**Tethered underwater vehicle with a claw**

**Who and why**
- Our buyer equips rescue teams, fish farms and harbour inspectors. They need one person to look under water, grip a lost object and bring it up without a diver.

**Volume and price**
- 1,500 a year; middle price class.

**Dive**
- Fresh and sea water to 80 m; IP68.
- Moves and turns in every direction, and stays controllable after any one propulsion failure.
- Holds against a 1 m/s current from ahead.
- Left alone, rises or sinks with no more than 3 N in either water, claw fitted.

**Claw**
- Opens at least 150 mm at the tips; full stroke within 4 s.
- Grips with 70 N and keeps its grip without power.
- Brings up finds of 1.5 kg.
- Takes 120 N of drag along its length.

**Seeing**
- Live video, at least 80° wide in water; at least 3,500 lm of light.

**Power**
- 22.2 V nominal; one hour at a mean 98 W.
- Battery changed on deck without tools and without opening the electronics.

**Size and mass**
- Ready to dive, claw shut: within 760 x 300 x 250 mm and 6.5 kg.

**Must fit**
- The buyer's tether: four-pin M10 x 1 plug, with a separate pull loop for 120 N.
- The buyer's hand controller, which holds 24 V on the tether's pair while switched on. Without it the vehicle must go dead.

**Our shop**
- We build marine instruments, with hand assembly. Plastic moulds pay at this volume; dies for casting metal do not.

---

**1. What the brief loads**

80 m of sea is 0.8 MPa. I design the dry rooms for 1.0 MPa, which is also the rating of the bought sockets. The other cases are 120 N on the tether, 120 N along the claw, 70 N at the jaws, and a 1 m/s current. Over a front of about 0.267 x 0.165 m, with a drag factor of 1, the current gives 0.5 x 1000 x 0.044 x 1² = 22 N.

**2. Eight slanted thrusters**

Four level and two upright thrusters would be simpler. But losing an upright one costs an axis, and four at 45° push ahead with only 2.8 times one thruster. I put eight at the corners, leaning inward 28° and up or down 38.5°.
- Ahead they add up to 8 x 0.69 = 5.5 thrusts, sideways 2.9, upward 5.0.
- Their levers are 54 mm in pitch, 69 in roll and 108 in yaw. With any one dead, the other seven still command all six directions.
- Four propellers are left-handed and four right-handed, so their torques cancel.

The current asks 22 / 5.5 = 4 N of each. I expect about 10 N: through the 1,830 mm² ring between hub and duct that takes 12 W ideally, so some 24 W at the shaft, or 0.05 N m at 4,500 rpm. The motor is rated 0.05 N m, with 0.08 at the peak.

**3. Let the motors flood**

A dry motor needs a shaft seal that holds 80 m, eight times over. I pot the stator in epoxy and run the 3 mm stainless shaft in acetal bushes in the water. The propeller (polycarbonate) sits directly on the rotor, with 0.7 mm between its tips and the duct (glass-filled nylon). The motor lead crosses the flow behind a strut and is potted there, so a pull does not reach the windings.

**4. Two dry rooms in line**

One long tube would expose the electronics at every battery change. So the hull tube closes with its own bulkhead, and the battery is a second sealed can that plugs in from behind.
- Twelve 18650 cells of 3.0 Ah, six in series and two in parallel, give 22.2 V x 6.0 Ah = 133 Wh. Cells of 2.2 Ah would give 97.7 Wh and miss the hour at 98 W by a hair, with no reserve. Their block measures 87 mm across its corners and fits the can's 111 mm bore with its rods and wires.
- The can slides on a 14 mm pilot; the contacts meet in the last 10.6 mm. A thumb screw in a bridge locks it.
- The hull is 6061, 115 mm across. At the O-ring seats its wall is 1.9 mm: 57.5 x 1.0 / 1.9 = 30 MPa.
- The bulkhead's 4 mm centre spans a radius of 41 mm. It sees between 0.75 x 41² / 4² = 79 MPa with a stiff rim and about 130 MPa with a free one, and more at the contact's hole.
- The window is toughened glass, 5 mm thick: 1.21 x 27.6² / 5² = 37 MPa.

**5. Heat, boards and leads**

The boards sit on both sides of an aluminium tray whose edges lie in slots of the hull, in heat paste, so driver heat goes to the sea. Ten M8 sockets for thrusters and lamps, two larger ones for the grabber and a spare, and the depth sensor stand round the bulkhead. All are plugged in on the open tray before the tube goes on. The front leads are pushed into slits in the foam floats. The main switch closes only while the controller holds 24 V on the tether.

**6. Camera and lamps**

A tilting camera would add a moving part in the nose; this vehicle can pitch instead. A 152° lens behind a flat window sees 2 x asin(sin 76° / 1.33) = 94° in water. Two lamps with LEDs rated 2,000 lm each stand 140 mm apart.

**7. Frame and tether**

Two ribbed PC-ABS shells carry the thrusters. Aluminium rods and rails join them, and four stays hold the hull to the rails. The tether's loop goes on a T post of the rear shell, backed by the battery's bridge. The loop pulls 8 mm above the bridge: 120 x 8 = 960 N mm, or about 10 MPa in the hollow neck.

**8. Floating level**

The pieces weigh 5.56 kg against a budget of 5.15, and displace 5.62 litres. Foam lies in the side sleeves and on the hull's flanks. Lift acts 9 mm above the mass, so the vehicle rights itself. Two steel weights slide on the lower rails for trim.

**9. A screw for the claw**

A motor at each jaw would need 70 N x 0.086 m = 6.0 N m, through a sealed turning shaft. One 0.7 N m gearmotor with a Tr8 x 2 screw pulls about 930 N through one sealed rod.
- The thread climbs 5° and friction holds about 7°, so it should lock without power.
- 135 rpm x 2 mm is 4.5 mm/s at 24 V, and about 4.2 at 22.2 V; the 12.4 mm stroke takes 3.0 s.
- The rod's pin turns in bronze shoes that slide in the jaws. At the 1,150 N peak each flank bears 31 MPa.
- The lever is shortest half open, 15 mm. At the rated pull the tips, 112 mm from their pivots, would grip with only 465 x 15 / 112 = 62 N, and those of jaws 10 mm longer with 57. So the controller draws the jaws shut with the motor's 1,150 N peak, which the thread then holds: 575 x 15 / 112 = 77 N at the tips, and 117 N at the last tooth, 74 mm out.
- The tubes lie under the hull in a clamp on its keel, which keeps the whole short.

**10. Making**
- Moulded: shells, sleeves, ducts, nose cones, propellers, camera carrier, cell holders. All need draft.
- Extruded, then machined: hull tube, grabber bracket. Deck, keel and slots run lengthwise.
- Turned: caps, bulkhead, battery can, lamps, motor parts, grabber drive.
- Milled: jaws, yoke, shoes.
- Bent: side and inner rods. Cut sheet: tray, lamp straps, cell strips.
- Bought: stators, magnets, gearmotor, screw and nut, camera, video module, sockets, seals, glass, cells.

**11. Assembly and service**
1. Build thrusters and lamps; screw them into the shells.
2. Fit sockets and stays to the bulkhead, then the tray; plug in; slide the tube on.
3. Plug in tether, card and camera at the tube's mouth; close the nose.
4. Glue on the floats; join front shell, rails, sides and rear shell.
5. Fit the bridge and lead plugs; push in the battery.
6. Clamp on the grabber; trim in a tank.

A thruster's screws are reached from behind its shell, so changing one means taking the shell off.

**12. Check against the brief**
- Size: met, 677 x 267 x 218 mm with tether plug, against 760 x 300 x 250.
- Mass: met, 5.56 kg of 6.5, though 0.41 over my budget.
- 80 m, IP68: to be tested. The battery cap's 4.5 mm end is the weakest wall: 0.75 x 51² / 4.5² = 96 MPa with a stiff rim, 159 with a free one. In the middle, where a stiff rim leaves only 63 MPa, the valve's hole doubles the stress to about 125 or 318, and 6061-T6 yields near 276, so the rim's stiffness must be worked out and the end thickened if need be.
- All directions, one thruster lost: met by geometry. A failed driver board is worse: it stops four thrusters, and the other four cannot command every direction, so there the target is missed. Each board must become two, each with its own fuse and signal lead and driving one left-handed and one right-handed propeller; the other six then still command every direction. To be worked out are the plugs' places on the smaller boards, and the way of twice as many supply and signal leads through the tray's two windows and past the motor leads.
- 1 m/s current: to be tested; about 55 N expected against 22 without the tether. At 4.4 mm, its plug's bore, each metre across the current adds 0.5 x 1000 x 0.0044 x 1.2 = 2.6 N; the length that this allows has to be worked out.
- Lift: met, under 1 N in fresh water and about 2 N in the sea, against 3. Without the grabber it needs ten trim weights, and the thrusters must hold it level.
- Opening and stroke: met, 155 mm against 150, and 3.0 s against 4 (3.7 at an almost empty 18 V). Jaws 10 mm longer would open 155 + 2 x 10 x sin 45° = 169 mm, but grip less.
- Grip: to be tested along the teeth and at the tips, since friction in the screw is an estimate; 77 N expected at the tips half open, where the grip is weakest.
- Grip without power: to be tested; the thread should lock.
- 1.5 kg finds: to be tested. They are gripped and hauled up by the tether; in air, vehicle and find hang with 7.06 x 9.81 = 69 N on a post meant for 120. The thrusters cannot hold a steel one level: 12.8 N in water x 0.455 m = 5.8 N m, against about 4.3. The buyer must say if hauling it up nose-down will do.
- Claw drag, 120 N: met. Even 500 N in each of the four clamp screws holds 2 x 2,000 x 0.15 = 600 N.
- Tether pull: met for a pull aft, 10 MPa in the post of the 50 or so that PC-ABS bears; upward and sideways to be tested.
- View: met by calculation, 94° against 80 if the lens's 152° is the picture's width; as the diagonal of a 4:3 sensor it still leaves about 82°, but so little to spare that the maker must say which. The live link through the buyer's tether is to be tested.
- Light: probably missed. At 12 V x 1.42 A = 17 W of their rated 18, the two LEDs give about 3,800 lm, before what heat and the lamp glass take. Only 8 % may go, and they can well take more: brighter LEDs are needed.
- One hour at 98 W: met, 133 / 98 = 1.36 hours with new cells. All thrusters at full rating empty the battery in less than 42 minutes: 8 x 24 = 192 W at the shafts, before the motors' losses. Above 100 Wh air transport gets harder.
- Battery change: met; a thumb screw and a pull of about 35 N free the can, and the bulkhead stays shut.
- Tether and controller: met; the socket is M10 x 1 with four pins, and no 24 V means no power.
- Price: not costed; this must be done before release.
- Also weak: the rods' bends stretch their outer fibre 17 to 20 %, but 6063-T6 breaks at about 12. They must be bent in the softer T4 and aged afterwards, and this tried. In air the lamps may run only briefly. The thermistor in each lies on the LED's plate, which is hotter than the housing that it heats. The controller dims a lamp to keep this plate under 50 °C, so that the housing doesn't burn a hand, and must also darken it if the thermistor's core is broken, which isn't laid down yet. The housing's heat in air, and the light that is left in warm water, are to be tested.

**13. Open points**

The model that follows doesn't have these yet, and its release waits for them:
- split driver boards
- rods bent in T4, then aged
- brighter LEDs
- lamps dark when a thermistor's core breaks

design.py (build123d, millimetres) builds the pieces and their assembly, and ends with product, the parts list, where each made piece names the folder of its shop programs. Its other words: bodies: what moves as one, the first standing still; joins: how the copies of a body hold; joints: a tree, each at 0 in the pose drawn; stops: copies that meet at the end of a range; loops: pins that close a linkage; couples: gears, screws, belts and cables; cables: drawn only; order: each copy with the way it comes from, and how far; show: about six seconds of the product at work; yearly: how many are made in a year; spec: the ratings, loads, sizes and flows of such a product; drives: what moves each axis; tools: tool points with their payload; balances: it walks, flies, swims or balances; unit: two parts of one bought reducer or screw. Part 1 of 4:

FILE: design.py
"""Eight-thruster underwater vehicle with a two-jaw grabber. x is to port, y aft, z up; the hull's axis is the y axis, lifted by LIFT."""
import functools
from math import atan2, copysign, cos, degrees, hypot, radians, sin, sqrt, tan, tanh

from build123d import *


LIFT = 117  # hull axis above the floor
DRAFT = tan(radians(0.6))

# Shells. A depth is a distance from the vehicle's middle, forward or aft.
WALL, RIB = 2.4, 1.2
EYE_R, EYE_DEPTH = 33, 181.5
# A quarter of the rim, from the waist to the top: x, z, depth, width of the roll-off, angle at which its meridian meets the eye
RIM = [(111.5, 0, 151, 2, 0), (115, 12, 150, 2, 5), (124, 24, 145, 2, 11), (131.5, 37, 138, 2, 17), (133.5, 51, 130, 2, 23), (129.5, 65, 122, 2, 28),
       (120, 76, 116, 2, 33), (105, 82, 112, 2, 38), (89, 83, 111, 3, 43), (73, 80.5, 112, 8, 48), (58, 73, 117, 18, 53), (46, 63, 125, 30, 59),
       (33, 57, 129.5, 30, 67), (17, 61.5, 130, 24, 78), (0, 64, 130, 22, 90)]
QUARTER = len(RIM) - 1
CAMERA_HOLE, BATTERY_HOLE = 35.5, 58  # radii
FLANGE_DEPTH, FLANGE_TOP, FLANGE_TIP = 135, 74.5, (46, 58)
SOCKET_DEPTH, COLLAR_DEPTH = 127, 140  # mouths of the sockets for rods and rails, and of the collar round the battery
VENT_TIP, VENT_END, VENT_BACK = 95, (107.5, 10), 105.3  # the three-pointed slots
VENT_BEVEL, VENT_LEAN, VENT_RIM = (1.8, 1.3), 23, 5.5  # their bevel's width and depth, the lean of the face there, and how far under it their rim ends
POST_TOP, POST_W, POST_DEPTHS = 86, 23, (129, 139)
POST_PEG_D, POST_PEG_L, POST_PEG_Z, POST_RIBS = 4.4, 7, 67.6, (0, 7)
RIB_REACH, RIB_RING, RIB_GRID = (16, 8.6), 7.5, (68, 80, 92)

# Thrusters. Their own z points out of the mouth, their x along the first strut.
MOUTH, YAW, PITCH = (77, -150, 57.5), 28, 38.5
DUCT_L, DUCT_R, DUCT_BULGE, THROAT_R, THROAT_Z = 48, 30.6, -30, 27.4, -15
DUCT_GAP = 0.3
EARS, EAR_T, EAR_R = [(112, -121, 67), (41.5, -129, 48)], 2.4, 5.2
POD_R, POD_TOP, POD_FLOOR, POD_END, POD_BORE = 12.5, -8, -10, -20, 10.5
NOSE_TIP, NOSE_SEAT, POD_PCR, WELL_R = 8, -5.5, 7.3, 2.2
LEAD_D, LEAD_Z, LEAD_TURN = 2.8, -16.6, 240  # three-core motor lead
TROUGH_W, TROUGH_WALL, TROUGH_END, TROUGH_RIDGE = 3.3, 1, -19, -12.5  # behind the third strut, for that lead
BASE_FLANGE, STATOR_TOP, STATOR_END, TUBE_END = -14, -19.5, -33.5, -34
STATOR_D, STATOR_BORE, STACK, ROTOR_D, ROTOR_BORE = 18, 7, 10, 22.6, 21
SHAFT_D, BUSH_D, BUSH_L, BUSH_FLANGE, BUSH_T, END_PLAY, SHAFT_WASHER_T = 3, 4.5, 5, 7.5, 0.75, 0.1, 0.5
ROTOR_TOP, ROTOR_STEP, ROTOR_END = -20.5, -37, -40
HUB_R, HUB_TOP, HUB_TIP, HUB_SEAT = 13, -20.8, -53, 2
BLADE_R, BLADE_Z, BLADE_PITCH = 26.8, -30, 44
BLADE = [(-27, 0.75, 1.3), (-18, 0.95, 1.8), (-9, 1, 2.1), (0, 1, 2.2), (9, 1, 2.1), (18, 0.99, 1.8), (27, 0.92, 1.3)]  # angle, share of the way from the hub to BLADE_R, thickness

# Frame
ROD_D, ROD_X, ROD_Z, ROD_END_X, ROD_STRAIGHT, ROD_END, ROD_BEND, ROD_R = 8, 102, 45, 126, 74, 139, 35, 20
ROD_SCREW, ROD_SCREW_X = 133, 131.6
RAIL_D, RAIL_X, RAIL_Z, RAIL_END = 5, 25.5, 63, FLANGE_DEPTH - WALL
INNER_AT, INNER_END_AT, INNER_END, INNER_BEND, INNER_R, INNER_SOCKET = (92, 25), (60.5, 17), 168, 60, 15, 158
SLEEVE_END, SLEEVE_NOTCH, SLEEVE_WALL, SLEEVE_SCREW = 70, 52, 1.8, 61
SLEEVE_BLEND, SLEEVE_BLEND_AT, SLEEVE_ROUNDS = 8, -14, (3.8, 2.6)  # from the grip into an ear: radius, and where it ends; the round edges of an ear's outer and inner end
SLEEVE_BODY = [(108.5, 58, 4), (101, 55, 7), (99, 39, 5), (108.5, 38, 4)]  # corners of the section: x, z, radius
SLEEVE_EAR = [(108.5, 58, 4), (101, 55, 7), (*INNER_AT, 6), (106.5, 29, 6)]

# Hull, along y
HULL_R, HULL_BORE, SEAL_BORE, SPIGOT_R, SPIGOT_L, SPIGOT_BORE, GLAND_R = 57.5, 55.2, 55.6, 55.5, 19.5, 51.3, 54
GROOVE_W, SEAL_AT = 2.7, (12, 16)  # grooves for 2 mm O-rings, which are stretched into them, from the shoulder
LAND_R, LAND_L, DOG_AT, DOG_DEPTH = 56, 8, 4, 2.2  # the step in which two screws' tips hold and clock a spigot; the O-rings pass their holes untouched
HULL_FRONT, HULL_REAR, DECK_Z, DECK_W, DECK_UNDER = -126, 36, 60, 36, 54.8
NOSE_Y, NOSE_R, WINDOW_Y, WINDOW_T, WINDOW_R, APERTURE_R, CARRIER_Y = -180, 35.2, -174, 5, 30, 25.2, -158
BEZEL_THREAD, BEZEL_BORE, NOTCH_PCR = 66, 27.3, 29.7
KEEL_Z, KEEL_W, KEEL_TOP, KEEL_SCREWS = 64, 18, 53.2, 28
RING_END, BULKHEAD_BORE, BULKHEAD_LEDGE, BULKHEAD_WALL = 54, 49, (41, 60), (64, 68)  # the ledge: radius, y
PORT_Y, PORT_SEAT = 45, 56.5
CARRIER_PCR = 30
TETHER_Y, CARD_Y, CARD_D, CARD_H, CARD_THREAD = 10, -30, 27, 13, 18
CARD_GROOVE, CARD_GROOVE_DEPTH = (10.5, 12.6), 1.15  # radii; under outside pressure the 21 x 1.5 O-ring lies on the inner wall, ISO 3601-2
MOTOR_PORTS, LAMP_PORT, LEAD_LANE = (35.5, 52), 19, 68.5  # angles from the x axis (front motors, rear motors), and the radius at which the leads run
STAY_ANGLE, STAY_REACH = degrees(atan2(RAIL_Z, RAIL_X)), hypot(RAIL_X, RAIL_Z)
LAMP_X, LAMP_R, LAMP_FRONT, LAMP_SEAT, LAMP_BACK, STRAP_T, STRAP_SCREW = 70, 12.5, -170, -167.5, -149, 1.5, 16.5

# Electronics
TRAY_Z, TRAY_T, TRAY_W, TRAY_FRONT, TRAY_NECK, TRAY_TAB, TRAY_FOOT = -10, 2, 76, -130, 39, 34, -45.4
TRAY_SCREWS = [(-13, -42.2), (13, -42.2)]
WING_X, WING_YS, WINDOW_AT, WINDOW_SIZE = 53.4, (-104, 14), (42.5, -65), (9, 22)  # the tray's wings, and the windows in them for the drivers' leads
SLOT_X, SLOT_W, SLOT_LIP = 49.5, 2.4, 1.8  # the hull's slots, in which the wings lie in heat paste
BOARD_T, BOARD_GAP = 1.6, 4
MAIN_Y, MAIN_SIZE, MAIN_HOLES = -24, (70, 124), (62, 96)
VIDEO_Y, VIDEO_SIZE, VIDEO_HOLES, VIDEO_PLUGS = -108, (44, 40), (36, 32), 16.5
DRIVER_YS, DRIVER_SIZE, DRIVER_HOLES = (-76, 2), (66, 68), (56, 58)

# Battery: 6S2P of 18650 cells
CAN_BORE, CAN_SEAT, CAN_GLAND, CAN_ROOM = 55.05, 54.55, 53, 55.5  # radii of the skirt, the O-rings' seat, their grooves, and round the cells
CAN_FLOOR, CAN_LEDGE = (72.5, 76.5), (37, 81)  # the ledge: radius, y
CAN_END, CAN_THREAD, CAN_THREAD_L, TAIL_Y, LOCK_Y, LOCK_DEPTH = 150, 112, 12, 195, 161.5, 2
CELL_D, CELL_L, CELL_PITCH, STRIP_T, HOLDER_T, HOLDER_POST, HOLDER_H, PACK_SPACER = 18.4, 65, 19, 0.3, 1.6, 9, 9, 16
PACK_HOLES, PACK_BOARD, POST_D, PACK_SLEEVE = (40, 72), (50, 82), 8, 48
PACK_Y = CAN_LEDGE[1] + PACK_SPACER
CELL_Y = PACK_Y + BOARD_T + HOLDER_POST + HOLDER_T + STRIP_T
LATCH_W, LATCH_TOP, LATCH_ARCH, LATCH_YS = 64, 71, 64.2, (139, 157, 166)
LATCH_RECESS, LATCH_RECESS_AT = (19, 3, 3), (18.5, 67.7)  # in its front face, on each side of the post: length, height, depth; x, z
CAN_SPOT_Y, CAN_SPOT_D, CAN_SPOT_DEPTH = 97, 11, 0.5  # the round recess on top of the can

# Grabber. Its own z points forward from the jaws' pivots, its y up. It lies almost level under the hull.
GRAB_Z, GRAB_TILT, GRAB_REACH = -96, 1.5, 357
TUBE_R, TUBE_BORE, TUBE_L, TUBE_FRONT, TUBE_SCREW, PLUG_R, PLUG_GLAND = 17.5, 16.05, 182, -24, 7, 16, 14.8
PLUG_LAND, PLUG_LAND_L, PLUG_GROOVE = 16.3, 9.5, 2  # the screws stand on a step, so that the 1.5 mm O-rings pass their holes untouched
TUBE_STOCK_WALL = 2  # drawn 35 x 2 tube, bored right through, so that the O-rings' seats clean up
TUBE_JOINT, TUBE_REAR, TUBE_SEALS = TUBE_FRONT - TUBE_L, TUBE_FRONT - 2 * TUBE_L, (12.5, 16)
PIVOT_X, PIN_D, JAW_T, JAW_L, JAW_OPEN, JAW_BOSS, TOOTH_PITCH, TEETH = 15, 5, 10, 112, 45, 8.5, 4, 14
HEAD_R, HEAD_H, HEAD_EAR, HEAD_SLOT, HEAD_ROOT, YOKE_W, YOKE_H = 22, 22, 7, 10.2, -14, 9, 22
STROKE = 2 * PIVOT_X * tan(radians(JAW_OPEN / 2))
PUSH_D, LEAD_SCREW_D, LEAD, JOURNAL_D = 6, 8, 2, 5  # Tr8 x 2
SLIDER_STOP, BUFFER_T, HOUSING_REAR, PLATE_REAR, MOUNT_FLOOR, MOTOR_FACE = -200.5, 3, -248, -259, -280, -283
SLIDER_R, SLIDER_L, KEY_Z, DRIVE_PCR = 9, 31, -229, 13.4
SLIDER_FRONT = SLIDER_STOP - STROKE
SCREW_TIP = SLIDER_FRONT - 9.7  # clear of the slider's floor while the shut jaws are drawn tight
MOTOR_R, MOTOR_L, MOTOR_PCR, MOTOR_TERMINAL, COUPLING_L = 11, 64, 8.5, 7, 18
PLUG_L, GRAB_BOARD_GAP, GRAB_BOARD_HOLES, GRAB_MOTOR_PLUG = 19, 4, 22, (0, 7.8)
BRACKET_Y, BRACKET_L, BRACKET_X, BRACKET_SCREWS, BRACKET_GAP = -8, 40, 24, 28, 1

LOW = (Align.CENTER, Align.CENTER, Align.MIN)
PITCHES = {2: 0.4, 2.5: 0.45, 3: 0.5, 4: 0.7, 5: 0.8, 6: 1}
SIDES = [(1, 1), (-1, 1), (-1, -1), (1, -1)]


# ---------------------------------------------------------------- features

def polar(r, angle, z=0):
    return Vector(r * cos(radians(angle)), r * sin(radians(angle)), z)


def grid(size):
    return [(a * size[0] / 2, b * size[1] / 2) for a, b in SIDES]


def frame(origin, z_dir, x_dir=None):
    return Plane(origin, x_dir, z_dir).location if x_dir else Plane(origin, z_dir=z_dir).location


def corners(profile):
    """The points of a half section (r, z); a third number chamfers that corner."""
    points = []
    for k, p in enumerate(profile):
        here = Vector(*p[:2])
        near = [Vector(*profile[i % len(profile)][:2]) for i in (k - 1, k + 1)]
        points += [here + (q - here).normalized() * p[2] for q in near] if len(p) > 2 else [here]
    return [(p.X, p.Y) for p in points]


def lathe(profile):
    """A half section turned about z."""
    return Solid.revolve(Face(Wire.make_polygon([(r, 0, z) for r, z in corners(profile)])), 360, Axis.Z)


def turned(profile, holes=()):
    with BuildPart() as piece:
        add(lathe(profile))
        drill(holes)
    return piece.part


def grooves(r, root, places, way=1, width=GROOVE_W):
    """Points of O-ring grooves in a spigot, in the order in which a profile passes them."""
    return [p for z in places for p in ((r, z - way * width / 2), (root, z - way * width / 2), (root, z + way * width / 2), (r, z + way * width / 2))]


def hole(at, along, d, depth, **more):
    """A drilled hole. ream: its finished size; sink: a countersink's diameter; spot: (diameter, depth) of a spot face."""
    return dict(at=Vector(at), along=Vector(along).normalized(), d=d, depth=depth, **more)


def tapped(at, along, size, length, pitch=None, through=False, **more):
    pitch = pitch or PITCHES[size]
    return hole(at, along, round(size - pitch, 2), length + pitch * (4 if through else 1.6), tap=size, tap_depth=length + 2 * pitch * through, pitch=pitch, **more)


def drill(holes):
    tools = []
    for h in holes:
        r, depth, mouth = h.get("ream", h["d"]) / 2, h["depth"], h.get("tap", h.get("ream", h["d"])) / 2
        steps = [(mouth, h["tap_depth"]), (r, h["tap_depth"])] if "tap" in h else []
        top = [(h["sink"] / 2 + 0.2, -0.2), (mouth, h["sink"] / 2 - mouth)] if "sink" in h else [(mouth, -0.2)]
        top = [(h["spot"][0] / 2, -0.2), (h["spot"][0] / 2, h["spot"][1]), (mouth, h["spot"][1])] if "spot" in h else top
        tools.append(frame(h["at"], h["along"]) * lathe([(0, -0.2), *top, *steps, (r, depth), (0, depth + 0.3 * h["d"])]))
    if tools:
        add(tools, mode=Mode.SUBTRACT)


def peg(at, along, r, length, taper=DRAFT):
    """A drafted pin or boss, of radius r at its start."""
    return Solid.make_cone(r, r + taper * length, length, Plane(at, z_dir=along))


def belt(circles, inset=0):
    """The outline round circles (x, y, r) that are listed anticlockwise."""
    turns = []
    for (x, y, r), (u, v, s) in zip(circles, circles[1:] + circles[:1]):
        run = hypot(u - x, v - y)
        turns.append(degrees(atan2(v - y, u - x) - atan2(sqrt(run ** 2 - (r - s) ** 2), r - s)))
    edges = []
    for k, (x, y, r) in enumerate(circles):
        a, sweep, (u, v, s) = turns[k - 1], (turns[k] - turns[k - 1]) % 360, circles[(k + 1) % len(circles)]
        arc = [Vector(x, y) + polar(r - inset, a + sweep * f) for f in (0, 0.5, 1)]
        edges += [Edge.make_three_point_arc(*arc), Edge.make_line(arc[2], Vector(u, v) + polar(s - inset, turns[k]))]
    return Face(Wire(edges))


def four(shapes):
    """Shapes of the upper port quarter, in all four quarters."""
    shapes = [*shapes, *(s.mirror(Plane.YZ) for s in shapes)]
    return [*shapes, *(s.mirror(Plane.XY) for s in shapes)]


def thruster_frame(sx=1, sy=1, sz=1):
    out = Vector(-sin(radians(YAW)) * cos(radians(PITCH)), -cos(radians(YAW)) * cos(radians(PITCH)), sin(radians(PITCH)))
    down = (out * out.Z - Vector(0, 0, 1)).normalized()
    return frame(*((v.X * sx, v.Y * sy, v.Z * sz) for v in (Vector(MOUTH), out, down)))


def placed(place, point):
    return (place * Pos(point)).position


# ---------------------------------------------------------------- shells, both drawn as the front one

FORWARD = Vector(0, -1, 0)


def rim_at(t):
    """A smooth curve through the rows of RIM, mirrored all round; t counts rows from the port waist."""
    def row(k):
        half, k = divmod(k, 2 * QUARTER)
        x, z, depth, width, angle = RIM[min(k, 2 * QUARTER - k)]
        x, angle = (-x, 180 - angle) if k > QUARTER else (x, angle)
        return x * (-1) ** half, z * (-1) ** half, depth, width, angle + 180 * half
    rows, f = [row(int(t // 1) + i) for i in range(-2, 4)], t % 1
    poles = [[(8 * b - a - c) / 6 for a, b, c in zip(*rows[i:i + 3])] for i in range(4)]
    weights = ((1 - f) ** 3, 3 * f ** 3 - 6 * f * f + 4, -3 * f ** 3 + 3 * f * f + 3 * f + 1, f ** 3)
    return [sum(w * p[i] for w, p in zip(weights, poles)) / 6 for i in range(5)]


def inward(t):
    a, b = rim_at(t - 0.01), rim_at(t + 0.01)
    return Vector(a[1] - b[1], 0, b[0] - a[0]).normalized()


def crown(x, z):
    """Depth of the face before it rolls off to the rim: the swept wings, blended into the camera's dome."""
    wing, dome = 182 - x * x / 720 - (x / 79) ** 4 - z * z / (95 + x * x / 75), 192 - (x * x + z * z) / 115
    return (wing + dome + hypot(wing - dome, 2)) / 2


def skin(t, s, under=0):
    """A point on the meridian t, from the rim (s = 0) to the eye (s = 1), so far under the outer face."""
    x, z, depth, width, angle = rim_at(t)
    rim, eye = Vector(x, 0, z), Vector(cos(radians(angle)), 0, sin(radians(angle))) * EYE_R
    run, f = (rim - eye).length, s * (s + 0.02) / 1.02
    flat = rim * (1 - f) ** 2 + (rim + inward(t) * run / 4) * 2 * f * (1 - f) + eye * f * f
    top, roll = crown(flat.X, flat.Z) + (EYE_DEPTH - crown(eye.X, eye.Z)) * f ** 3, sqrt(run / width)
    point = flat + FORWARD * (depth + (top - depth) * tanh(roll * s) / tanh(roll))
    if not under:
        return point
    normal = (skin(t, s + 0.001) - point).cross(skin(t + 0.001, s) - skin(t - 0.001, s)).normalized()
    return point + normal * under


def meridian(t, under=0, start=0):
    steps = 14
    return Edge.make_spline([skin(t, start + (1 - start) * (k / steps) ** 1.3, under) for k in range(steps + 1)], parameters=[(k / steps) ** 1.3 for k in range(steps + 1)])


def quarter(section):
    """A solid lofted through closed sections, one at each third of a row of the rim."""
    return Solid.make_loft([section(k / 3) for k in range(3 * QUARTER + 1)])


def closed(edge, *points):
    way = [edge @ 1, *points, edge @ 0]
    return Wire([edge, *(Edge.make_line(a, b) for a, b in zip(way, way[1:]))])


@functools.cache
def shell_wall():
    def section(t):
        outer, inner = meridian(t), meridian(t, WALL)
        return Wire([outer, Edge.make_line(outer @ 1, inner @ 1), inner, Edge.make_line(inner @ 0, outer @ 0)])
    return quarter(section)


@functools.cache
def shell_room():
    """All that lies behind the middle of the wall: ribs and bosses are trimmed to it."""
    def section(t):
        edge = meridian(t, WALL / 2)
        return closed(edge, *(Vector(p.X, -100, p.Z) for p in (edge @ 1, edge @ 0)))
    return quarter(section)


def rib(a, b):
    """A rib whose free edge runs from a to b."""
    side, run = Vector(a.Z - b.Z, 0, b.X - a.X).normalized(), Vector(b.X - a.X, 0, b.Z - a.Z).normalized()
    ends = ((a, -1, 1), (b, 1, 1), (b, 1, -1), (a, -1, -1))
    wires = [Wire.make_polygon([p + (FORWARD + run * end * 2 * DRAFT) * rise + side * way * (RIB / 2 + rise * DRAFT) for p, end, way in ends]) for rise in (0, 60)]
    return Solid.make_loft(wires, ruled=True)


def shell_ribs():
    """The ladder inside a quarter of the rim."""
    stations = [0.4 + 0.95 * k for k in range(11)]
    at = lambda t, reach, rise: skin(t, 0) + inward(t) * reach + FORWARD * rise
    ribs = [rib(at(t, 0.5, 1.5), at(t, RIB_REACH[t > 4.5], 3)) for t in stations]
    ring = [at(t, RIB_RING, 3.6) for t in stations[1:]]
    return ribs + [rib(a - (b - a) * 0.02, b + (b - a) * 0.02) for a, b in zip(ring, ring[1:])]


def duct_way():
    """The slanted opening for a duct."""
    return thruster_frame() * peg((0, 0, -DUCT_L - 6), (0, 0, 1), DUCT_R + DUCT_GAP, 180, 0.009)


def rod_screw_way():
    return frame((ROD_END_X, -ROD_SCREW, ROD_Z), (1, 0, 0)) * lathe([(0, 0), (1.65, 0), (1.7, ROD_SCREW_X - ROD_END_X), (3.1, ROD_SCREW_X - ROD_END_X), (3.7, 60), (0, 60)])


def vent_outline(grow=0):
    """The three-pointed slot beside the waist."""
    x, z = VENT_END
    with BuildSketch() as slot:
        with BuildLine():
            ThreePointArc((VENT_TIP + 1, 0), (102, 3), (x - 1, z - 1))
            ThreePointArc((x - 1, z - 1), (VENT_BACK - 1, 0), (x - 1, 1 - z))
            ThreePointArc((x - 1, 1 - z), (102, -3), (VENT_TIP + 1, 0))
        make_face()
        offset(amount=1 + grow)
    return slot.face()


def vent_face():
    """Touches the shell at the slot's middle."""
    x, lean = VENT_BACK - 4, radians(VENT_LEAN)
    return Plane((x, -crown(x, 0), 0), (cos(lean), sin(lean), 0), (sin(lean), -cos(lean), 0))


def vent_way(grow=0):
    return extrude(Plane.XZ.offset(RIM[0][2]) * vent_outline(grow), 24, dir=FORWARD, taper=-1, mode=Mode.PRIVATE).solid()


def vent_bevel():
    (width, depth), face = VENT_BEVEL, vent_face()
    return Solid.make_loft([(face * Pos(-face.origin.X, 0, depth * rise) * vent_outline(width * (1 + rise))).outer_wire() for rise in (-1.3, 0.8)], ruled=True)


def ear_face(ear, grow=0):
    """Outline of a duct's ear on its seat, with the web that runs to the duct."""
    local = placed(thruster_frame().inverse(), ear)
    foot = placed(thruster_frame(), (0, 0, local.Z))
    out = placed(thruster_frame(), (0, 0, 1)) - Vector(MOUTH)
    centre = Vector(ear) + out * (EAR_T / 2 / -out.Y)
    toward = Vector(foot.X - centre.X, foot.Z - centre.Z).normalized() * 15.5
    return Plane.XZ.offset(-ear[1]) * belt([(centre.X, centre.Z, EAR_R + grow), (centre.X + toward.X, centre.Z + toward.Y, EAR_R + 2.5 + grow)])


def lamp_way():
    """The dish in front of a lamp."""
    return frame((LAMP_X, 0, 0), FORWARD, (1, 0, 0)) * lathe([(0, -LAMP_SEAT - 1), (11.8, -LAMP_SEAT - 1), (11.8, 169), (20, 183), (0, 183)])


def shell_quarter(inside, outside, openings, pilots=()):
    """The upper port quarter: wall, ribs, bosses and sockets, with what else stands inside and outside the wall. Bosses are cored down to the wall."""
    x, z = INNER_END_AT
    bosses = [peg(ear, FORWARD, 3.1, 50) for ear in EARS] + [peg((x, -INNER_SOCKET, z), FORWARD, 4.3, 30), peg((ROD_END_X, -SOCKET_DEPTH, ROD_Z), FORWARD, 6.1, 30)]
    sockets = [peg((ROD_END_X, -ROD_END, ROD_Z), -FORWARD, ROD_D / 2 + 0.05, 20), peg((x, -INNER_END - 0.3, z), -FORWARD, RAIL_D / 2 + 0.05, 12),
               peg((RAIL_X, -RAIL_END, RAIL_Z), -FORWARD, RAIL_D / 2 + 0.05, 10), peg((RAIL_X, -RAIL_END + 1, RAIL_Z), FORWARD, 1.7, 10)]
    cores = [peg(Vector(at) - FORWARD, FORWARD, r, 40, -DRAFT) for at, r in (*((p, 1.22) for p in (*EARS, *pilots)), ((ROD_END_X, -ROD_END, ROD_Z), 3.3), ((x, -INNER_END, z), 2))]
    with BuildPart() as shell:
        add(shell_ribs())
        add([Solid.extrude(ear_face(ear, 1.2).moved(Pos(FORWARD * 0.5)), FORWARD * -30) for ear in EARS], mode=Mode.SUBTRACT)
        add([*bosses, vent_way(RIB).split(vent_face().offset(-VENT_RIM)), *inside])
        add(cores, mode=Mode.SUBTRACT)
        add(shell_room(), mode=Mode.INTERSECT)
        add([shell_wall(), *outside])
        add([duct_way(), rod_screw_way(), vent_way(), *sockets, *openings], mode=Mode.SUBTRACT)
        add(vent_bevel(), mode=Mode.SUBTRACT)
    return shell.part


def beyond_wall(shape):
    """The part of a shape that stands on the shell's outside, in the upper port quarter."""
    return max((shape & Solid.make_box(200, 200, 200, Plane((0, -300, 0)))).cut(shell_room()).solids(), key=lambda s: s.center().Z)


def flange_pockets():
    """Cored from behind, on both sides of a rail's socket."""
    outlines = [[(-6, 64.6), (0, 64.6), (10, 63.8), (20.4, 61), (20.4, 68.9), (10, 71.7), (0, 72.4), (-6, 72.4)], [(30.6, 58.2), (35, 58.4), (37.5, 61), (30.6, 65.2)]]
    faces = [Plane.XZ.offset(SOCKET_DEPTH - 4) * Face(Wire.make_polygon(points).offset_2d(0.1, Kind.INTERSECTION)) for points in outlines]
    return [extrude(face, RAIL_END - SOCKET_DEPTH + 4, dir=FORWARD, taper=0.7, mode=Mode.PRIVATE) for face in faces]


@functools.cache
def front_quarter():
    lamp, screws = frame((LAMP_X, 0, 0), FORWARD, (1, 0, 0)), [(LAMP_X + way * STRAP_SCREW, LAMP_BACK - 0.1, 0) for way in (1, -1)]
    seat = [lamp * lathe([(0, 161), (LAMP_R + 1.8, 161), (LAMP_R + 1.9, 168.5), (22.4, 182), (0, 182)]),
            *(peg(p, FORWARD, 2.9, 35) for p in screws)]
    holes = [lamp_way(), peg((LAMP_X, LAMP_SEAT, 0), -FORWARD, LAMP_R + 0.1, 25), peg((0, -170, 0), FORWARD, CAMERA_HOLE, 20)]
    x, z = FLANGE_TIP
    with BuildPart() as arch:  # the land above the camera, through which the rails are screwed
        with BuildSketch(Plane.XZ.offset(SOCKET_DEPTH)):
            with BuildLine():
                ThreePointArc((x, z), (0, FLANGE_TOP), (-x, z))
                Polyline((-x, z), (-30, 45), (30, 45), (x, z))
            make_face()
        extrude(amount=FLANGE_DEPTH - SOCKET_DEPTH, dir=FORWARD, taper=1)
    return shell_quarter(seat, [beyond_wall(arch.part)], [*holes, *flange_pockets()], screws)


def make_front_shell():
    with BuildPart() as shell:
        add(four([front_quarter()]))
    return shell.part


@functools.cache
def rear_quarter(ribs=()):
    collar = peg((0, -COLLAR_DEPTH, 0), FORWARD, BATTERY_HOLE + 2, 45)
    tie = peg(Vector(EARS[1][0], 0, EARS[1][2]).normalized() * (BATTERY_HOLE + 3.3) + FORWARD * (COLLAR_DEPTH + 0.5), FORWARD, 2.9, 30)  # joins the inner ear's boss to the collar
    webs = [rib(Vector(x, -160, -1), Vector(x, -160, 22)) for x in RIB_GRID] + [rib(Vector(BATTERY_HOLE, -161, 0), Vector(RIB_GRID[-1] + 0.3, -161, 0))]
    with BuildPart() as lug:
        with BuildSketch(Plane.XZ.offset(SOCKET_DEPTH)):
            add(belt([(RAIL_X, RAIL_Z, 5.2), (RAIL_X - 3, 52, 7)]))
        extrude(amount=FLANGE_DEPTH - SOCKET_DEPTH, dir=FORWARD, taper=1)
        add([peg((RAIL_X, -LATCH_YS[0], RAIL_Z), -FORWARD, 3.6, LATCH_YS[0] - RAIL_END - 1)])
    return shell_quarter([collar, tie, *webs, *ribs], [beyond_wall(lug.part)], [peg((0, -125, 0), FORWARD, BATTERY_HOLE - 0.3, 65)])


@functools.cache
def tether_post():
    """The port half of the T post that takes the tether's pull, cored from behind. Its back and its peg bear on the battery's bridge, which is screwed to the rails."""
    w, (near, far) = POST_W / 2, POST_DEPTHS
    half = [(13.5, 56), (13.5, 61.5), (8, 66.5), (5.3, 72), (4.6, 76), (4.6, 80.5), (w - 3, 80.5), (w - 3, 77.5), (w, 77.5), (w, POST_TOP)]
    core = [(6, 65.2), (3, 71.5), (2.4, 76), (2.4, 83.5)]
    both = lambda points: [*points, *((-x, z) for x, z in points[::-1])]
    with BuildPart() as post:
        with BuildSketch(Plane.XZ.offset(near)):
            Polygon(*both(half), align=None)
            fillet(vertices().filter_by(lambda v: 63 < v.Y < 77), 6)
            fillet(vertices().filter_by(lambda v: v.Y > 77.4), 1.2)
        extrude(amount=far - near, dir=FORWARD, taper=0.6)
        with BuildSketch(Plane.XZ.offset(far)):
            Polygon(*both(core), align=None)
        extrude(amount=far - near - WALL, dir=-FORWARD, taper=1, mode=Mode.SUBTRACT)
        tip, r = far + POST_PEG_L, POST_PEG_D / 2
        add(frame((0, 0, POST_PEG_Z), FORWARD, (1, 0, 0)) * lathe([(0, near + 1), (r + 0.7, near + 1), (r + 0.6, far), (r, far), (r - POST_PEG_L * DRAFT, tip, 0.5), (0, tip)]))
    return beyond_wall(post.part)


@functools.cache
def post_quarter():
    """The rear shell's upper port quarter, with the post and the ribs that tie its foot to the collar."""
    ribs = [rib(Vector(x, -POST_DEPTHS[0] - 2, sqrt((BATTERY_HOLE + 0.6) ** 2 - x * x)), Vector(x, -POST_DEPTHS[0] - 2, 65)) for x in POST_RIBS]
    return rear_quarter(tuple(ribs)).fuse(tether_post())


def make_rear_shell():
    with BuildPart() as shell:
        add([post_quarter(), rear_quarter().mirror(Plane.XY)])
        mirror(about=Plane.YZ)
    return shell.part


# ---------------------------------------------------------------- thruster

THIRDS = (0, 120, 240)
POD_SCREWS = [polar(POD_PCR, a + 60) for a in THIRDS]
PROPELLER_SCREWS = [polar(POD_PCR, a) for a in (0, 180)]
UP, DOWN = Vector(0, 0, 1), Vector(0, 0, -1)


def revolved(*edges):
    return Solid.revolve(Face(Wire(edges)), 360, Axis.Z)


def arc(*points):
    return Edge.make_spline([(r, 0, z) for r, z in points])


def lines(*points):
    return [Edge.make_line((a[0], 0, a[1]), (b[0], 0, b[1])) for a, b in zip(points, points[1:])]


def duct_ear(ear):
    """An ear in the duct's own frame; its sides follow the mould's pull."""
    local = thruster_frame().inverse()
    normal = placed(local, Vector(ear) + FORWARD) - placed(local, ear)
    return Solid.extrude(ear_face(ear).moved(local), DOWN * (EAR_T / normal.Z))


def duct_holes(hand=1):
    """The ears' screw holes and the motor lead's hole; hand = -1 mirrors them."""
    local, flip = thruster_frame().inverse(), lambda v: Vector(v.X, v.Y * hand, v.Z)
    ears = [(placed(local, Vector(ear) - FORWARD * EAR_T), placed(local, Vector(ear) + FORWARD) - placed(local, ear), EAR_T + 0.5) for ear in EARS]
    return [hole(flip(at), flip(way), 3.2, depth) for at, way, depth in (*ears, (polar(DUCT_R, LEAD_TURN, LEAD_Z), -polar(1, LEAD_TURN), DUCT_R - THROAT_R + 0.5))]


def along_lead(half, near, far):
    """A prism along the motor lead between two radii; half: one side of its section, as (offset, z)."""
    section = Face(Wire.make_polygon([(near, y, z) for y, z in (*half, *((-y, z) for y, z in half[::-1]))]))
    return Solid.extrude(section, (far - near, 0, 0)).rotate(Axis.Z, LEAD_TURN)


def trough_flank(z, inset=0):
    return (TROUGH_W / 2 + (THROAT_Z - z) * DRAFT - inset, z)


@functools.cache
def duct_as_moulded():
    bell, lip = (THROAT_R + 1.7, 0), (DUCT_R - 0.35, 0)
    with BuildPart() as duct:
        add(revolved(*lines((THROAT_R, THROAT_Z), (THROAT_R + 0.35, -DUCT_L), (DUCT_R - 1.6, -DUCT_L)), arc((DUCT_R - 1.6, -DUCT_L), (DUCT_R - 0.55, -39), (DUCT_R, DUCT_BULGE)),
                     *lines((DUCT_R, DUCT_BULGE), lip, bell), arc(bell, (THROAT_R + 0.5, THROAT_Z / 2), (THROAT_R, THROAT_Z))))
        bore = lathe([(0, 20), (DUCT_R - 1, 20), (DUCT_R - 1, DUCT_BULGE), (DUCT_R - 2, -DUCT_L - 9), (0, -DUCT_L - 9)])
        add([duct_ear(ear).cut(bore) for ear in EARS])
        add(lathe([(4.5, POD_TOP), (POD_R, POD_TOP), (POD_R + 0.15, THROAT_Z), (POD_R + 0.05, POD_END), (POD_BORE + 0.1, POD_END), (POD_BORE, POD_FLOOR), (4.5, POD_FLOOR)]))
        for angle in THIRDS:  # struts, each with a foot on the duct's wall
            with BuildSketch(Plane.XZ.rotated((0, 0, angle))):
                Polygon((POD_R - 1, POD_TOP - 0.3), (THROAT_R - 2.5, -9.5), (THROAT_R + 1.6, -5), (THROAT_R + 1.6, THROAT_Z), (POD_R - 1, THROAT_Z), align=None)
            strut = extrude(amount=1, both=True, mode=Mode.PRIVATE)
            add(strut & Solid.extrude(Face(Wire.make_polygon([(0, 0.95, THROAT_Z), (0, 0.5, -4), (0, -0.5, -4), (0, -0.95, THROAT_Z)])), (40, 0, 0)).rotate(Axis.Z, angle))
        add([peg(p + UP * (POD_FLOOR - 0.5), UP, 1.15, 3) for p in POD_SCREWS], mode=Mode.SUBTRACT)
        # The trough runs on through the pod's wall as a slot that is open to the pod's end, so that the motor goes in with its lead.
        outer = TROUGH_W / 2 + TROUGH_WALL
        add(along_lead([(0.5, TROUGH_RIDGE), (outer, THROAT_Z + 0.8), (outer + 0.02, THROAT_Z), (outer - 0.03, TROUGH_END)], POD_R - 1, THROAT_R + 0.8))
        add(along_lead([trough_flank(THROAT_Z), trough_flank(POD_END - 1)], POD_BORE - 1, THROAT_R - 0.1), mode=Mode.SUBTRACT)
    return duct.part


@functools.cache
def make_duct():
    with BuildPart() as duct:
        add(duct_as_moulded())
        drill(duct_holes())
    return duct.part


def make_mirrored_duct():
    return mirror(make_duct(), Plane.XZ)


def make_lead_potting():
    """Closes the trough over the lead, and takes a pull on it off the windings"""
    with BuildPart() as potting:
        add(along_lead([trough_flank(z, 0.02) for z in (LEAD_Z, TROUGH_END)], POD_R + 1, THROAT_R - 0.2))
        add(Solid.make_cylinder(LEAD_D / 2 + 0.05, DUCT_R, Plane(UP * LEAD_Z, z_dir=polar(1, LEAD_TURN))), mode=Mode.SUBTRACT)
    return potting.part


def dome(r, z, tip, fullness):
    """A solid cap on a circle of radius r at z."""
    return revolved(Edge.make_bezier((r, 0, z), (0.98 * r, 0, z + fullness * (tip - z)), (0.9 * fullness * r, 0, tip), (0, 0, tip)), *lines((0, tip), (0, z), (r, z)))


def nose_skin(inset=0):
    return dome(POD_R - inset * 1.1, POD_TOP - inset / 4, NOSE_TIP - inset * 1.1, 0.44)


def make_nose_cone():
    with BuildPart() as nose:
        add(nose_skin())
        add(nose_skin(1.7).cut(*(peg(p + UP * (POD_TOP - 1), UP, WELL_R + 1.2, 18) for p in POD_SCREWS)), mode=Mode.SUBTRACT)
        add([peg(p + UP * z, UP, r, depth) for z, r, depth in ((NOSE_SEAT, WELL_R, 16), (POD_TOP - 0.5, 1.15, 4)) for p in POD_SCREWS], mode=Mode.SUBTRACT)
    return nose.part


def blade_level(angle):
    return BLADE_Z + BLADE_PITCH * angle / 360


def blade():
    def section(angle, share, thickness):
        root, tip, z = HUB_R - 1, HUB_R + (BLADE_R - HUB_R) * share, blade_level(angle)
        return Wire.make_polygon([polar(r, angle, z + t / 2) for r, t in ((root, thickness * 1.25), (tip, thickness * 0.65), (tip, -thickness * 0.65), (root, -thickness * 1.25))])
    return Solid.make_loft([section(*row) for row in BLADE])


@functools.cache
def make_right_propeller():
    bore, shoulder = ROTOR_D / 2 + 0.05, ROTOR_END + 1
    with BuildPart() as propeller:
        add(lathe([(0, HUB_TOP), (HUB_R, HUB_TOP), (HUB_R + 0.2, BLADE_Z), (HUB_R, shoulder), (0, shoulder)]))
        add(dome(HUB_R, shoulder, HUB_TIP, 0.57))
        add([blade().rotate(Axis.Z, a) for a in THIRDS])
        add(lathe([(0, HUB_TOP), (bore + 0.35, HUB_TOP), (bore, ROTOR_END), (0, ROTOR_END)]), mode=Mode.SUBTRACT)
        bosses = [peg(p + UP * (ROTOR_END + 1), DOWN, WELL_R + 1.5, 16) for p in PROPELLER_SCREWS]
        add(dome(bore - 0.7, ROTOR_END + 0.2, HUB_TIP + 1.9, 0.57).cut(*bosses), mode=Mode.SUBTRACT)
        add([peg(p + UP * z, DOWN, r, depth) for z, r, depth in ((ROTOR_END - HUB_SEAT, WELL_R, 14), (ROTOR_END + 0.5, 1.15, 3)) for p in PROPELLER_SCREWS], mode=Mode.SUBTRACT)
    return propeller.part


def make_left_propeller():
    return mirror(make_right_propeller(), Plane.XZ)


BASE = [(BUSH_D / 2, POD_FLOOR, 0.25), (POD_BORE - 0.1, POD_FLOOR, 0.3), (POD_BORE - 0.1, BASE_FLANGE, 0.3), (4.5, BASE_FLANGE), (4.5, STATOR_TOP),
        (STATOR_BORE / 2 - 0.02, STATOR_TOP), (STATOR_BORE / 2 - 0.02, TUBE_END, 0.3), (BUSH_D / 2, TUBE_END, 0.25)]
BASE_HOLES = [tapped(p + UP * POD_FLOOR, DOWN, 2, POD_FLOOR - BASE_FLANGE, through=True) for p in POD_SCREWS]
ROTOR_FACE, CLIP_Z = TUBE_END - BUSH_T - END_PLAY, POD_FLOOR + BUSH_T + END_PLAY + SHAFT_WASHER_T
ROTOR_HUB = [(SHAFT_D / 2, ROTOR_FACE, 0.2), (ROTOR_BORE / 2 - 0.02, ROTOR_FACE, 0.3), (ROTOR_BORE / 2 - 0.02, ROTOR_STEP), (ROTOR_D / 2, ROTOR_STEP), (ROTOR_D / 2, ROTOR_END, 0.4), (SHAFT_D / 2, ROTOR_END)]
ROTOR_HOLES = [tapped(p + UP * ROTOR_END, UP, 2, ROTOR_FACE - ROTOR_END, through=True) for p in PROPELLER_SCREWS]
RUN_R, PRESS_R, SHAFT_HEAD = SHAFT_D / 2 - 0.015, SHAFT_D / 2 + 0.015, 2.25
SHAFT = [(0, CLIP_Z + 1.8), (RUN_R, CLIP_Z + 1.8, 0.3), (RUN_R, CLIP_Z + 0.65), (1.15, CLIP_Z + 0.65), (1.15, CLIP_Z), (RUN_R, CLIP_Z), (RUN_R, ROTOR_FACE), (PRESS_R, ROTOR_FACE), (PRESS_R, ROTOR_END),
         (SHAFT_HEAD, ROTOR_END), (SHAFT_HEAD, ROTOR_END - 1, 0.3), (0, ROTOR_END - 1)]


def make_motor_base():
    return turned(BASE, BASE_HOLES)


def make_rotor_hub():
    return turned(ROTOR_HUB, ROTOR_HOLES)


def make_rotor_shaft():
    return turned(SHAFT)


def make_stator():
    """Nine wound teeth, dipped in epoxy."""
    middle = (STATOR_TOP + STATOR_END) / 2
    with BuildPart() as stator:
        add(lathe([(STATOR_BORE / 2, STATOR_TOP), (4.8, STATOR_TOP), (4.8, STATOR_END), (STATOR_BORE / 2, STATOR_END)]))
        with Locations((0, 0, middle)), PolarLocations(6.2, 9):
            Box(3.4, 2.9, STATOR_TOP - STATOR_END - 0.6)
        with BuildSketch(Plane.XY.offset(middle)):
            Circle(STATOR_D / 2)
            Circle(STATOR_D / 2 - 1.3, mode=Mode.SUBTRACT)
            with PolarLocations(STATOR_D / 2, 9, 20):
                Rectangle(4, 1.2, mode=Mode.SUBTRACT)
        extrude(amount=STACK / 2, both=True)
    return stator.part


def make_magnet_ring():
    """Twelve magnets in a steel ring."""
    with BuildPart() as ring:
        with BuildSketch(Plane.XY.offset((STATOR_TOP + STATOR_END) / 2)):
            Circle(ROTOR_BORE / 2 + 0.1)
            Circle(STATOR_D / 2 + 0.35, mode=Mode.SUBTRACT)
            with PolarLocations(ROTOR_BORE / 2, 12):
                Rectangle(4, 1, mode=Mode.SUBTRACT)
        extrude(amount=STACK / 2 + 0.5, both=True)
        add(lathe([(ROTOR_BORE / 2, ROTOR_TOP), (ROTOR_D / 2, ROTOR_TOP), (ROTOR_D / 2, ROTOR_STEP), (ROTOR_BORE / 2, ROTOR_STEP)]))
    return ring.part


def make_bush():
    """Acetal, which soaked closes its bore by 0.01 of the 0.07 that the shaft has."""
    r = SHAFT_D / 2 + 0.02
    return turned([(r, BUSH_T), (BUSH_FLANGE / 2, BUSH_T), (BUSH_FLANGE / 2, 0), (BUSH_D / 2, 0), (BUSH_D / 2, BUSH_T - BUSH_L, 0.3), (r, BUSH_T - BUSH_L)])


def e_clip(groove, outside):
    jaw = groove / 2 - 0.2
    with BuildPart() as clip:
        with BuildSketch():
            Circle(outside / 2)
            Circle(groove / 2, mode=Mode.SUBTRACT)
            Polygon((0, jaw), (1, jaw), (outside / 2, jaw + 0.55), (outside / 2, -jaw - 0.55), (1, -jaw), (0, -jaw), align=None, mode=Mode.SUBTRACT)
        extrude(amount=0.6)
    return clip.part


# ---------------------------------------------------------------- frame

def bent_rod(d, straight, shift, angle, radius, end):
    """A rod along y, cranked by shift along x at both ends."""
    a = radians(angle)
    slant = (shift - 2 * radius * (1 - cos(a))) / sin(a)
    swing = lambda turn: Vector(radius * (1 - cos(turn)), radius * sin(turn))
    start = Vector(0, straight)
    finish = start + swing(a) * 2 + Vector(sin(a), cos(a)) * slant
    half = [Edge.make_three_point_arc(start, start + swing(a / 2), start + swing(a)), Edge.make_line(start + swing(a), finish - swing(a)),
            Edge.make_three_point_arc(finish - swing(a), finish - swing(a / 2), finish), Edge.make_line(finish, (shift, end))]
    with BuildPart() as rod:
        with BuildSketch(Plane((shift, -end, 0), z_dir=(0, 1, 0))):
            Circle(d / 2)
        sweep(path=Wire([*(e.mirror(Plane.XZ) for e in half[::-1]), Edge.make_line((0, -straight), start), *half]))
    return rod.part


SIDE_ROD = (ROD_D, ROD_STRAIGHT, ROD_END_X - ROD_X, ROD_BEND, ROD_R, ROD_END)
SIDE_ROD_HOLES = [tapped((ROD_END_X - ROD_X + ROD_D / 2, way * ROD_SCREW, 0), (-1, 0, 0), 3, ROD_D, through=True) for way in (1, -1)]
INNER_CRANK = Vector(INNER_END_AT[0] - INNER_AT[0], 0, INNER_END_AT[1] - INNER_AT[1])
INNER_ROD = (RAIL_D, SLEEVE_END + 0.5, INNER_CRANK.length, INNER_BEND, INNER_R, INNER_END)
RAIL = [(0, -RAIL_END), (RAIL_D / 2, -RAIL_END, 0.3), (RAIL_D / 2, RAIL_END, 0.3), (0, RAIL_END)]
RAIL_HOLES = [tapped((0, 0, way * RAIL_END), (0, 0, -way), 3, 10.5) for way in (1, -1)]
EYE_OUT, EYE_TOP, STAY_FOOT, STAY_SCREW = 6, 73, 4.5, PORT_SEAT + 4
STAY = [(1.65, PORT_SEAT), (STAY_FOOT, PORT_SEAT, 0.3), (STAY_FOOT, 61.5), (EYE_OUT, 63), (EYE_OUT, EYE_TOP, 0.6), (2.9, EYE_TOP), (2.9, STAY_SCREW), (1.65, STAY_SCREW)]
STAY_HOLES = [hole((EYE_OUT, 0, STAY_REACH), (-1, 0, 0), RAIL_D + 0.1, 2 * EYE_OUT + 1), tapped((0, EYE_OUT, STAY_REACH), (0, -1, 0), 3, EYE_OUT - RAIL_D / 2, through=True)]


def make_side_rod():
    with BuildPart() as rod:
        add(bent_rod(*SIDE_ROD))
        drill(SIDE_ROD_HOLES)
    return rod.part


def make_inner_rod():
    return bent_rod(*INNER_ROD)


def make_rail():
    return turned(RAIL, RAIL_HOLES)


def make_stay():
    """Screwed to the bulkhead; a rail runs through its eye, and a set screw fixes the hull's place along it"""
    return turned(STAY, STAY_HOLES)


# A sleeve's own origin lies on the side rod, its -x points to the inner rod, and its halves part on its xy plane.
SLEEVE_SPAN = Vector(ROD_X - INNER_AT[0], 0, ROD_Z - INNER_AT[1])
SLEEVE_PULL = Vector(SLEEVE_SPAN.Z, 0, -SLEEVE_SPAN.X).normalized()
SLEEVE_FRAME = frame((ROD_X, 0, ROD_Z), SLEEVE_PULL, SLEEVE_SPAN)
SLEEVE_SCREWS = [Vector(-SLEEVE_SPAN.length / 2, way * SLEEVE_SCREW, 0) for way in (1, -1)]
SLEEVE_SEAT, SLEEVE_GAP = -3, 0.3  # the screws draw the halves onto the rods across this gap


@functools.cache
def sleeve_form(side, inset=0):
    """A whole sleeve, solid, drafted for the half on that side: the grip, and an ear at each end, into which it is blended."""
    lean = Vector(0, 30 * tan(radians(1.5)), 30 * side)

    def bar(section, end):
        return Solid.extrude(Plane.XZ.offset(end) * belt(section, inset), (0, 2 * end, 0)).moved(SLEEVE_FRAME.inverse())

    def cut_and_round(solid, outline, draw, radius):
        """Takes away all within an outline, drawn along the pull, and rounds the edge that this leaves."""
        rest = max(solid.cut(Solid.extrude(Face(outline).translate(-draw), 2 * draw)).solids(), key=lambda s: s.center().Y)
        ends = [f for f in rest.faces() if abs(f.normal_at().dot(draw)) < 1e-4 and abs(f.normal_at().Y) > 0.5]
        edges = [e for f in ends for e in f.edges()]
        return rest.fillet(radius - inset, [e for e in edges if sum(e.is_same(other) for other in edges) == 1])

    blend = Edge.make_three_point_arc(*(Vector(SLEEVE_BLEND_AT, SLEEVE_NOTCH - SLEEVE_BLEND) + polar(SLEEVE_BLEND + inset, a) for a in (90, 70, 50)))
    ramp, end = blend @ 1 + polar(60, -40), SLEEVE_END - inset
    ear = cut_and_round(bar(SLEEVE_EAR, 80), closed(blend, ramp, Vector(-60, ramp.Y), Vector(-60, (blend @ 0).Y)), lean, SLEEVE_ROUNDS[1])
    ear = cut_and_round(ear, Wire.make_polygon([(-60, end), (60, end), (60, 90), (-60, 90)]), Vector(0, -lean.Y, lean.Z), SLEEVE_ROUNDS[0])
    with BuildPart() as sleeve:
        add([ear, ear.mirror(Plane.XZ), bar(SLEEVE_BODY, SLEEVE_SCREW)])
    return sleeve.part


def sleeve_half(side):
    with BuildPart() as half:
        add(sleeve_form(side))
        split(bisect_by=Plane.XY.offset(side * SLEEVE_GAP / 2), keep=Keep.TOP if side > 0 else Keep.BOTTOM)
        bosses = [peg(p - UP * side, UP * side, 3.1 if side > 0 else 4.3, 30) for p in SLEEVE_SCREWS]
        # a web at each screw bears on both rods
        webs = [Solid.extrude(Face(Wire.make_polygon([(-40, p.Y + way * (RIB / 2 + rise * DRAFT), side * rise) for way, rise in ((1, 0), (1, 30), (-1, 30), (-1, 0))])), (60, 0, 0)) for p in SLEEVE_SCREWS]
        add(sleeve_form(side, SLEEVE_WALL).cut(*bosses).cut(*webs), mode=Mode.SUBTRACT)
        for x, d in ((0, ROD_D), (-SLEEVE_SPAN.length, RAIL_D)):
            with Locations((x, 0, 0)):
                Cylinder(d / 2, 200, rotation=(90, 0, 0), mode=Mode.SUBTRACT)
        if side > 0:
            add([peg(p + UP * 9, DOWN, 1.12, 9.5) for p in SLEEVE_SCREWS], mode=Mode.SUBTRACT)
        else:
            add([s for p in SLEEVE_SCREWS for s in (peg(p + UP, DOWN, 1.6, 5), peg(p + UP * SLEEVE_SEAT, DOWN, 2.9, 20))], mode=Mode.SUBTRACT)
    return half.part


def make_outer_sleeve():
    return sleeve_half(1)

def make_inner_sleeve():
    return sleeve_half(-1)


FLOAT_L, FLOAT_PLAY = 113.5, 0.3  # it lies between the sleeve's screw bosses


def float_section():
    """Fills a sleeve's grip, and is open toward the hull to go over the side rod."""
    with BuildSketch() as section:
        add(belt([(x - ROD_X, z - ROD_Z, r) for x, z, r in SLEEVE_BODY], SLEEVE_WALL + FLOAT_PLAY))
        SlotCenterPoint((-10, 0), (0, 0), ROD_D, mode=Mode.SUBTRACT)
    return section.face()


def make_float():
    """Shut in a sleeve"""
    return extrusion(float_section(), FLOAT_L)


# Trim. With its grabber the vehicle is 5.56 kg on 5.62 litres: it lies level, and rises with 0.4 N in fresh water and 1.9 N in the sea. Its centre of lift is 9 above its centre of mass.
# Each vehicle is trimmed in a tank with two weights of 50 g in water, which slide along the lower rails or come off; for the sea three more are put on.
# Without the grabber, ten such weights at the rails' front ends bring its lift down to 0.2 N, and the thrusters hold it level with 0.2 N m.
TRIM_FLOAT_YS, SLIT_W = (-80, 26), 2.3
TRIM_FLOAT = [(30, 17), (79, 17), (79, 48), (65, 62), (30, 62)]
KEEL_FLOAT = [(30, -19), (75, -19), (75, -42), (62, -55), (30, -55)]
WEIGHT_Y, WEIGHT_T, WEIGHT_SIZE, WEIGHT_RAIL, WEIGHT_SCREW_L = -95, 10, (40, 20), (11.5, 6.5), 10  # the rail's place, from the inner end and from the top


def flank_section(outline, ports):
    """A float that lies on the hull's flank. The leads of these ports are pushed into it through slits that are narrower than they are."""
    with BuildSketch() as section:
        Polygon(*outline, align=None)
        Circle(HULL_R + 0.05, mode=Mode.SUBTRACT)
        fillet(section.vertices().filter_by(lambda v: (v.X, v.Y) in outline[2:4]), 16)
        fillet(section.vertices().filter_by(lambda v: (v.X, v.Y) in (outline[1], outline[4])), 3)
        for angle in ports:
            SlotCenterPoint(polar(LEAD_LANE + 15, angle), polar(LEAD_LANE, angle), SLIT_W, mode=Mode.SUBTRACT)
            with Locations(polar(LEAD_LANE, angle)):
                Circle(LEAD_D / 2 + 0.05, mode=Mode.SUBTRACT)
    return section.face()


def trim_float_section():
    return flank_section(TRIM_FLOAT, (MOTOR_PORTS[0], LAMP_PORT))


def keel_float_section():
    return flank_section(KEEL_FLOAT, (-MOTOR_PORTS[0],))


def make_trim_float():
    """Carries the grabber's weight in water, high up, so that the vehicle rights itself; holds the leads of an upper thruster and a lamp"""
    return extrusion(trim_float_section(), TRIM_FLOAT_YS[1] - TRIM_FLOAT_YS[0])


def make_keel_float():
    """Gives the reserve of lift, and shields the lead of a lower thruster"""
    return extrusion(keel_float_section(), TRIM_FLOAT_YS[1] - TRIM_FLOAT_YS[0])


WEIGHT_HOLES = [tapped((0, WEIGHT_RAIL[1] - WEIGHT_SIZE[1], 0), (0, 1, 0), 5, WEIGHT_SIZE[1] - WEIGHT_RAIL[1] - RAIL_D / 2, through=True)]


def weight_slot():
    with BuildSketch() as slot:
        SlotCenterPoint((-WEIGHT_RAIL[0], 0), (0, 0), RAIL_D + 0.2)
    return slot.face()


def make_trim_weight():
    """Goes onto a lower rail from the side, slides along it, and is held by a set screw from below"""
    with BuildPart() as weight:
        with BuildSketch():
            with Locations((-WEIGHT_RAIL[0], WEIGHT_RAIL[1])):
                Rectangle(*WEIGHT_SIZE, align=(Align.MIN, Align.MAX))
            add(weight_slot(), mode=Mode.SUBTRACT)
        extrude(amount=WEIGHT_T / 2, both=True)
        drill(WEIGHT_HOLES)
    return weight.part


# ---------------------------------------------------------------- hull. These pieces have their z along the vehicle's y, their y downward.

ALONG_HULL = frame((0, 0, 0), (0, 1, 0), (1, 0, 0))


def port(angle):
    """The way out of the hull at an angle from x toward the top, in a hull piece's own frame."""
    return polar(1, -angle)


def spigot(shoulder, way):
    """A stepped spigot with two O-ring grooves, from its shoulder round its end."""
    step, end = shoulder + way * LAND_L, shoulder + way * SPIGOT_L
    return [(LAND_R, shoulder), (LAND_R, step), (SPIGOT_R, step + way), *grooves(SPIGOT_R, GLAND_R, [shoulder + way * z for z in SEAL_AT], way), (SPIGOT_R, end, 0.8), (SPIGOT_BORE, end, 0.5)]


def seal_bore(mouth, way):
    """The bore that takes a spigot, from its mouth inward: the screws' step, the O-rings' lead-in and their seat, and a cone that leads the tray into its slots."""
    return [(r, mouth + way * z) for r, z in ((LAND_R + 0.4, 0), (LAND_R + 0.1, 1), (LAND_R + 0.1, LAND_L + 0.5), (SEAL_BORE, LAND_L + 2.2), (SEAL_BORE, SPIGOT_L + 0.5), (SLOT_X, SPIGOT_L + 2.5))]


def dog_seats(shoulder, way):
    """Blind holes in a spigot for the tips of the deck's and the keel's screws. Their heads seat on the tube and their tips stay clear of the floor, so that the tube stays round."""
    return [hole((0, side * LAND_R, shoulder + way * DOG_AT), (0, -side, 0), 4.1, DOG_DEPTH) for side in (1, -1)]


GASKET_T, WINDOW_SEAT = 0.5, WINDOW_Y + WINDOW_T + 0.4
# The window's 59 x 2 O-ring is 64 across on the glass, inside the thread's crests of 65. A 20 degree cone leads it into its seat, and the bezel's lip pushes it home
WINDOW_GLAND_R, WINDOW_GLAND, BEZEL_END = WINDOW_R + 1.6, (-172.6, -170), -175.8
CAP_WAIST = 48.5  # the cap fills the shell's dome and passes between the lamps
FRONT_CAP = [(BEZEL_THREAD / 2, NOSE_Y), (NOSE_R, NOSE_Y, 0.5), (NOSE_R, -166), (CAP_WAIST, -152), (CAP_WAIST, -144), (HULL_R, HULL_FRONT - 4), (HULL_R, HULL_FRONT), *spigot(HULL_FRONT, 1),
             (SPIGOT_BORE, HULL_FRONT - 9), (CAP_WAIST - 2.5, -143), (CAP_WAIST - 2.5, -151), (39.5, CARRIER_Y), (APERTURE_R, CARRIER_Y), (APERTURE_R, WINDOW_SEAT), (WINDOW_R + 0.1, WINDOW_SEAT),
             (WINDOW_R + 0.1, WINDOW_GLAND[1]), (WINDOW_GLAND_R, WINDOW_GLAND[1]), (WINDOW_GLAND_R, WINDOW_GLAND[0] + 0.2), (BEZEL_THREAD / 2 - 0.5, BEZEL_END + 0.9),
             (BEZEL_THREAD / 2 - 0.5, BEZEL_END + 0.3), (BEZEL_THREAD / 2, BEZEL_END + 0.3)]
CARRIER_SCREWS = [polar(CARRIER_PCR, a) for a in THIRDS]
FRONT_CAP_HOLES = [*(tapped(p + UP * CARRIER_Y, DOWN, 3, 7) for p in CARRIER_SCREWS), *dog_seats(HULL_FRONT, 1)]
BEZEL = [(BEZEL_BORE, WINDOW_Y), (BEZEL_BORE, WINDOW_Y - 1), (BEZEL_THREAD / 2 - 1.3, NOSE_Y + 0.6), (BEZEL_THREAD / 2, NOSE_Y + 0.6, 0.5), (BEZEL_THREAD / 2, BEZEL_END, 0.5),
         (BEZEL_THREAD / 2 - 0.8, BEZEL_END), (BEZEL_THREAD / 2 - 0.8, WINDOW_Y - 0.8), (WINDOW_GLAND_R - 0.1, WINDOW_Y - 0.1), (WINDOW_GLAND_R - 0.1, WINDOW_GLAND[0]),
         (WINDOW_R + 0.15, WINDOW_GLAND[0]), (WINDOW_R + 0.15, WINDOW_Y)]
BEZEL_NOTCH = (6, 3, WINDOW_Y - 1.4)  # length, width, floor


def make_front_cap():
    return turned(FRONT_CAP, FRONT_CAP_HOLES)


def make_window_gasket():
    return ring(2 * APERTURE_R + 0.6, 2 * WINDOW_R - 0.6, GASKET_T)


def make_bezel():
    length, width, floor = BEZEL_NOTCH
    with BuildPart() as bezel:
        add(lathe(BEZEL))
        with BuildSketch(Plane.XY.offset(floor)):
            with PolarLocations(NOTCH_PCR, 4, 45):
                SlotOverall(length, width, rotation=90)
        extrude(amount=-6, mode=Mode.SUBTRACT)
    return bezel.part
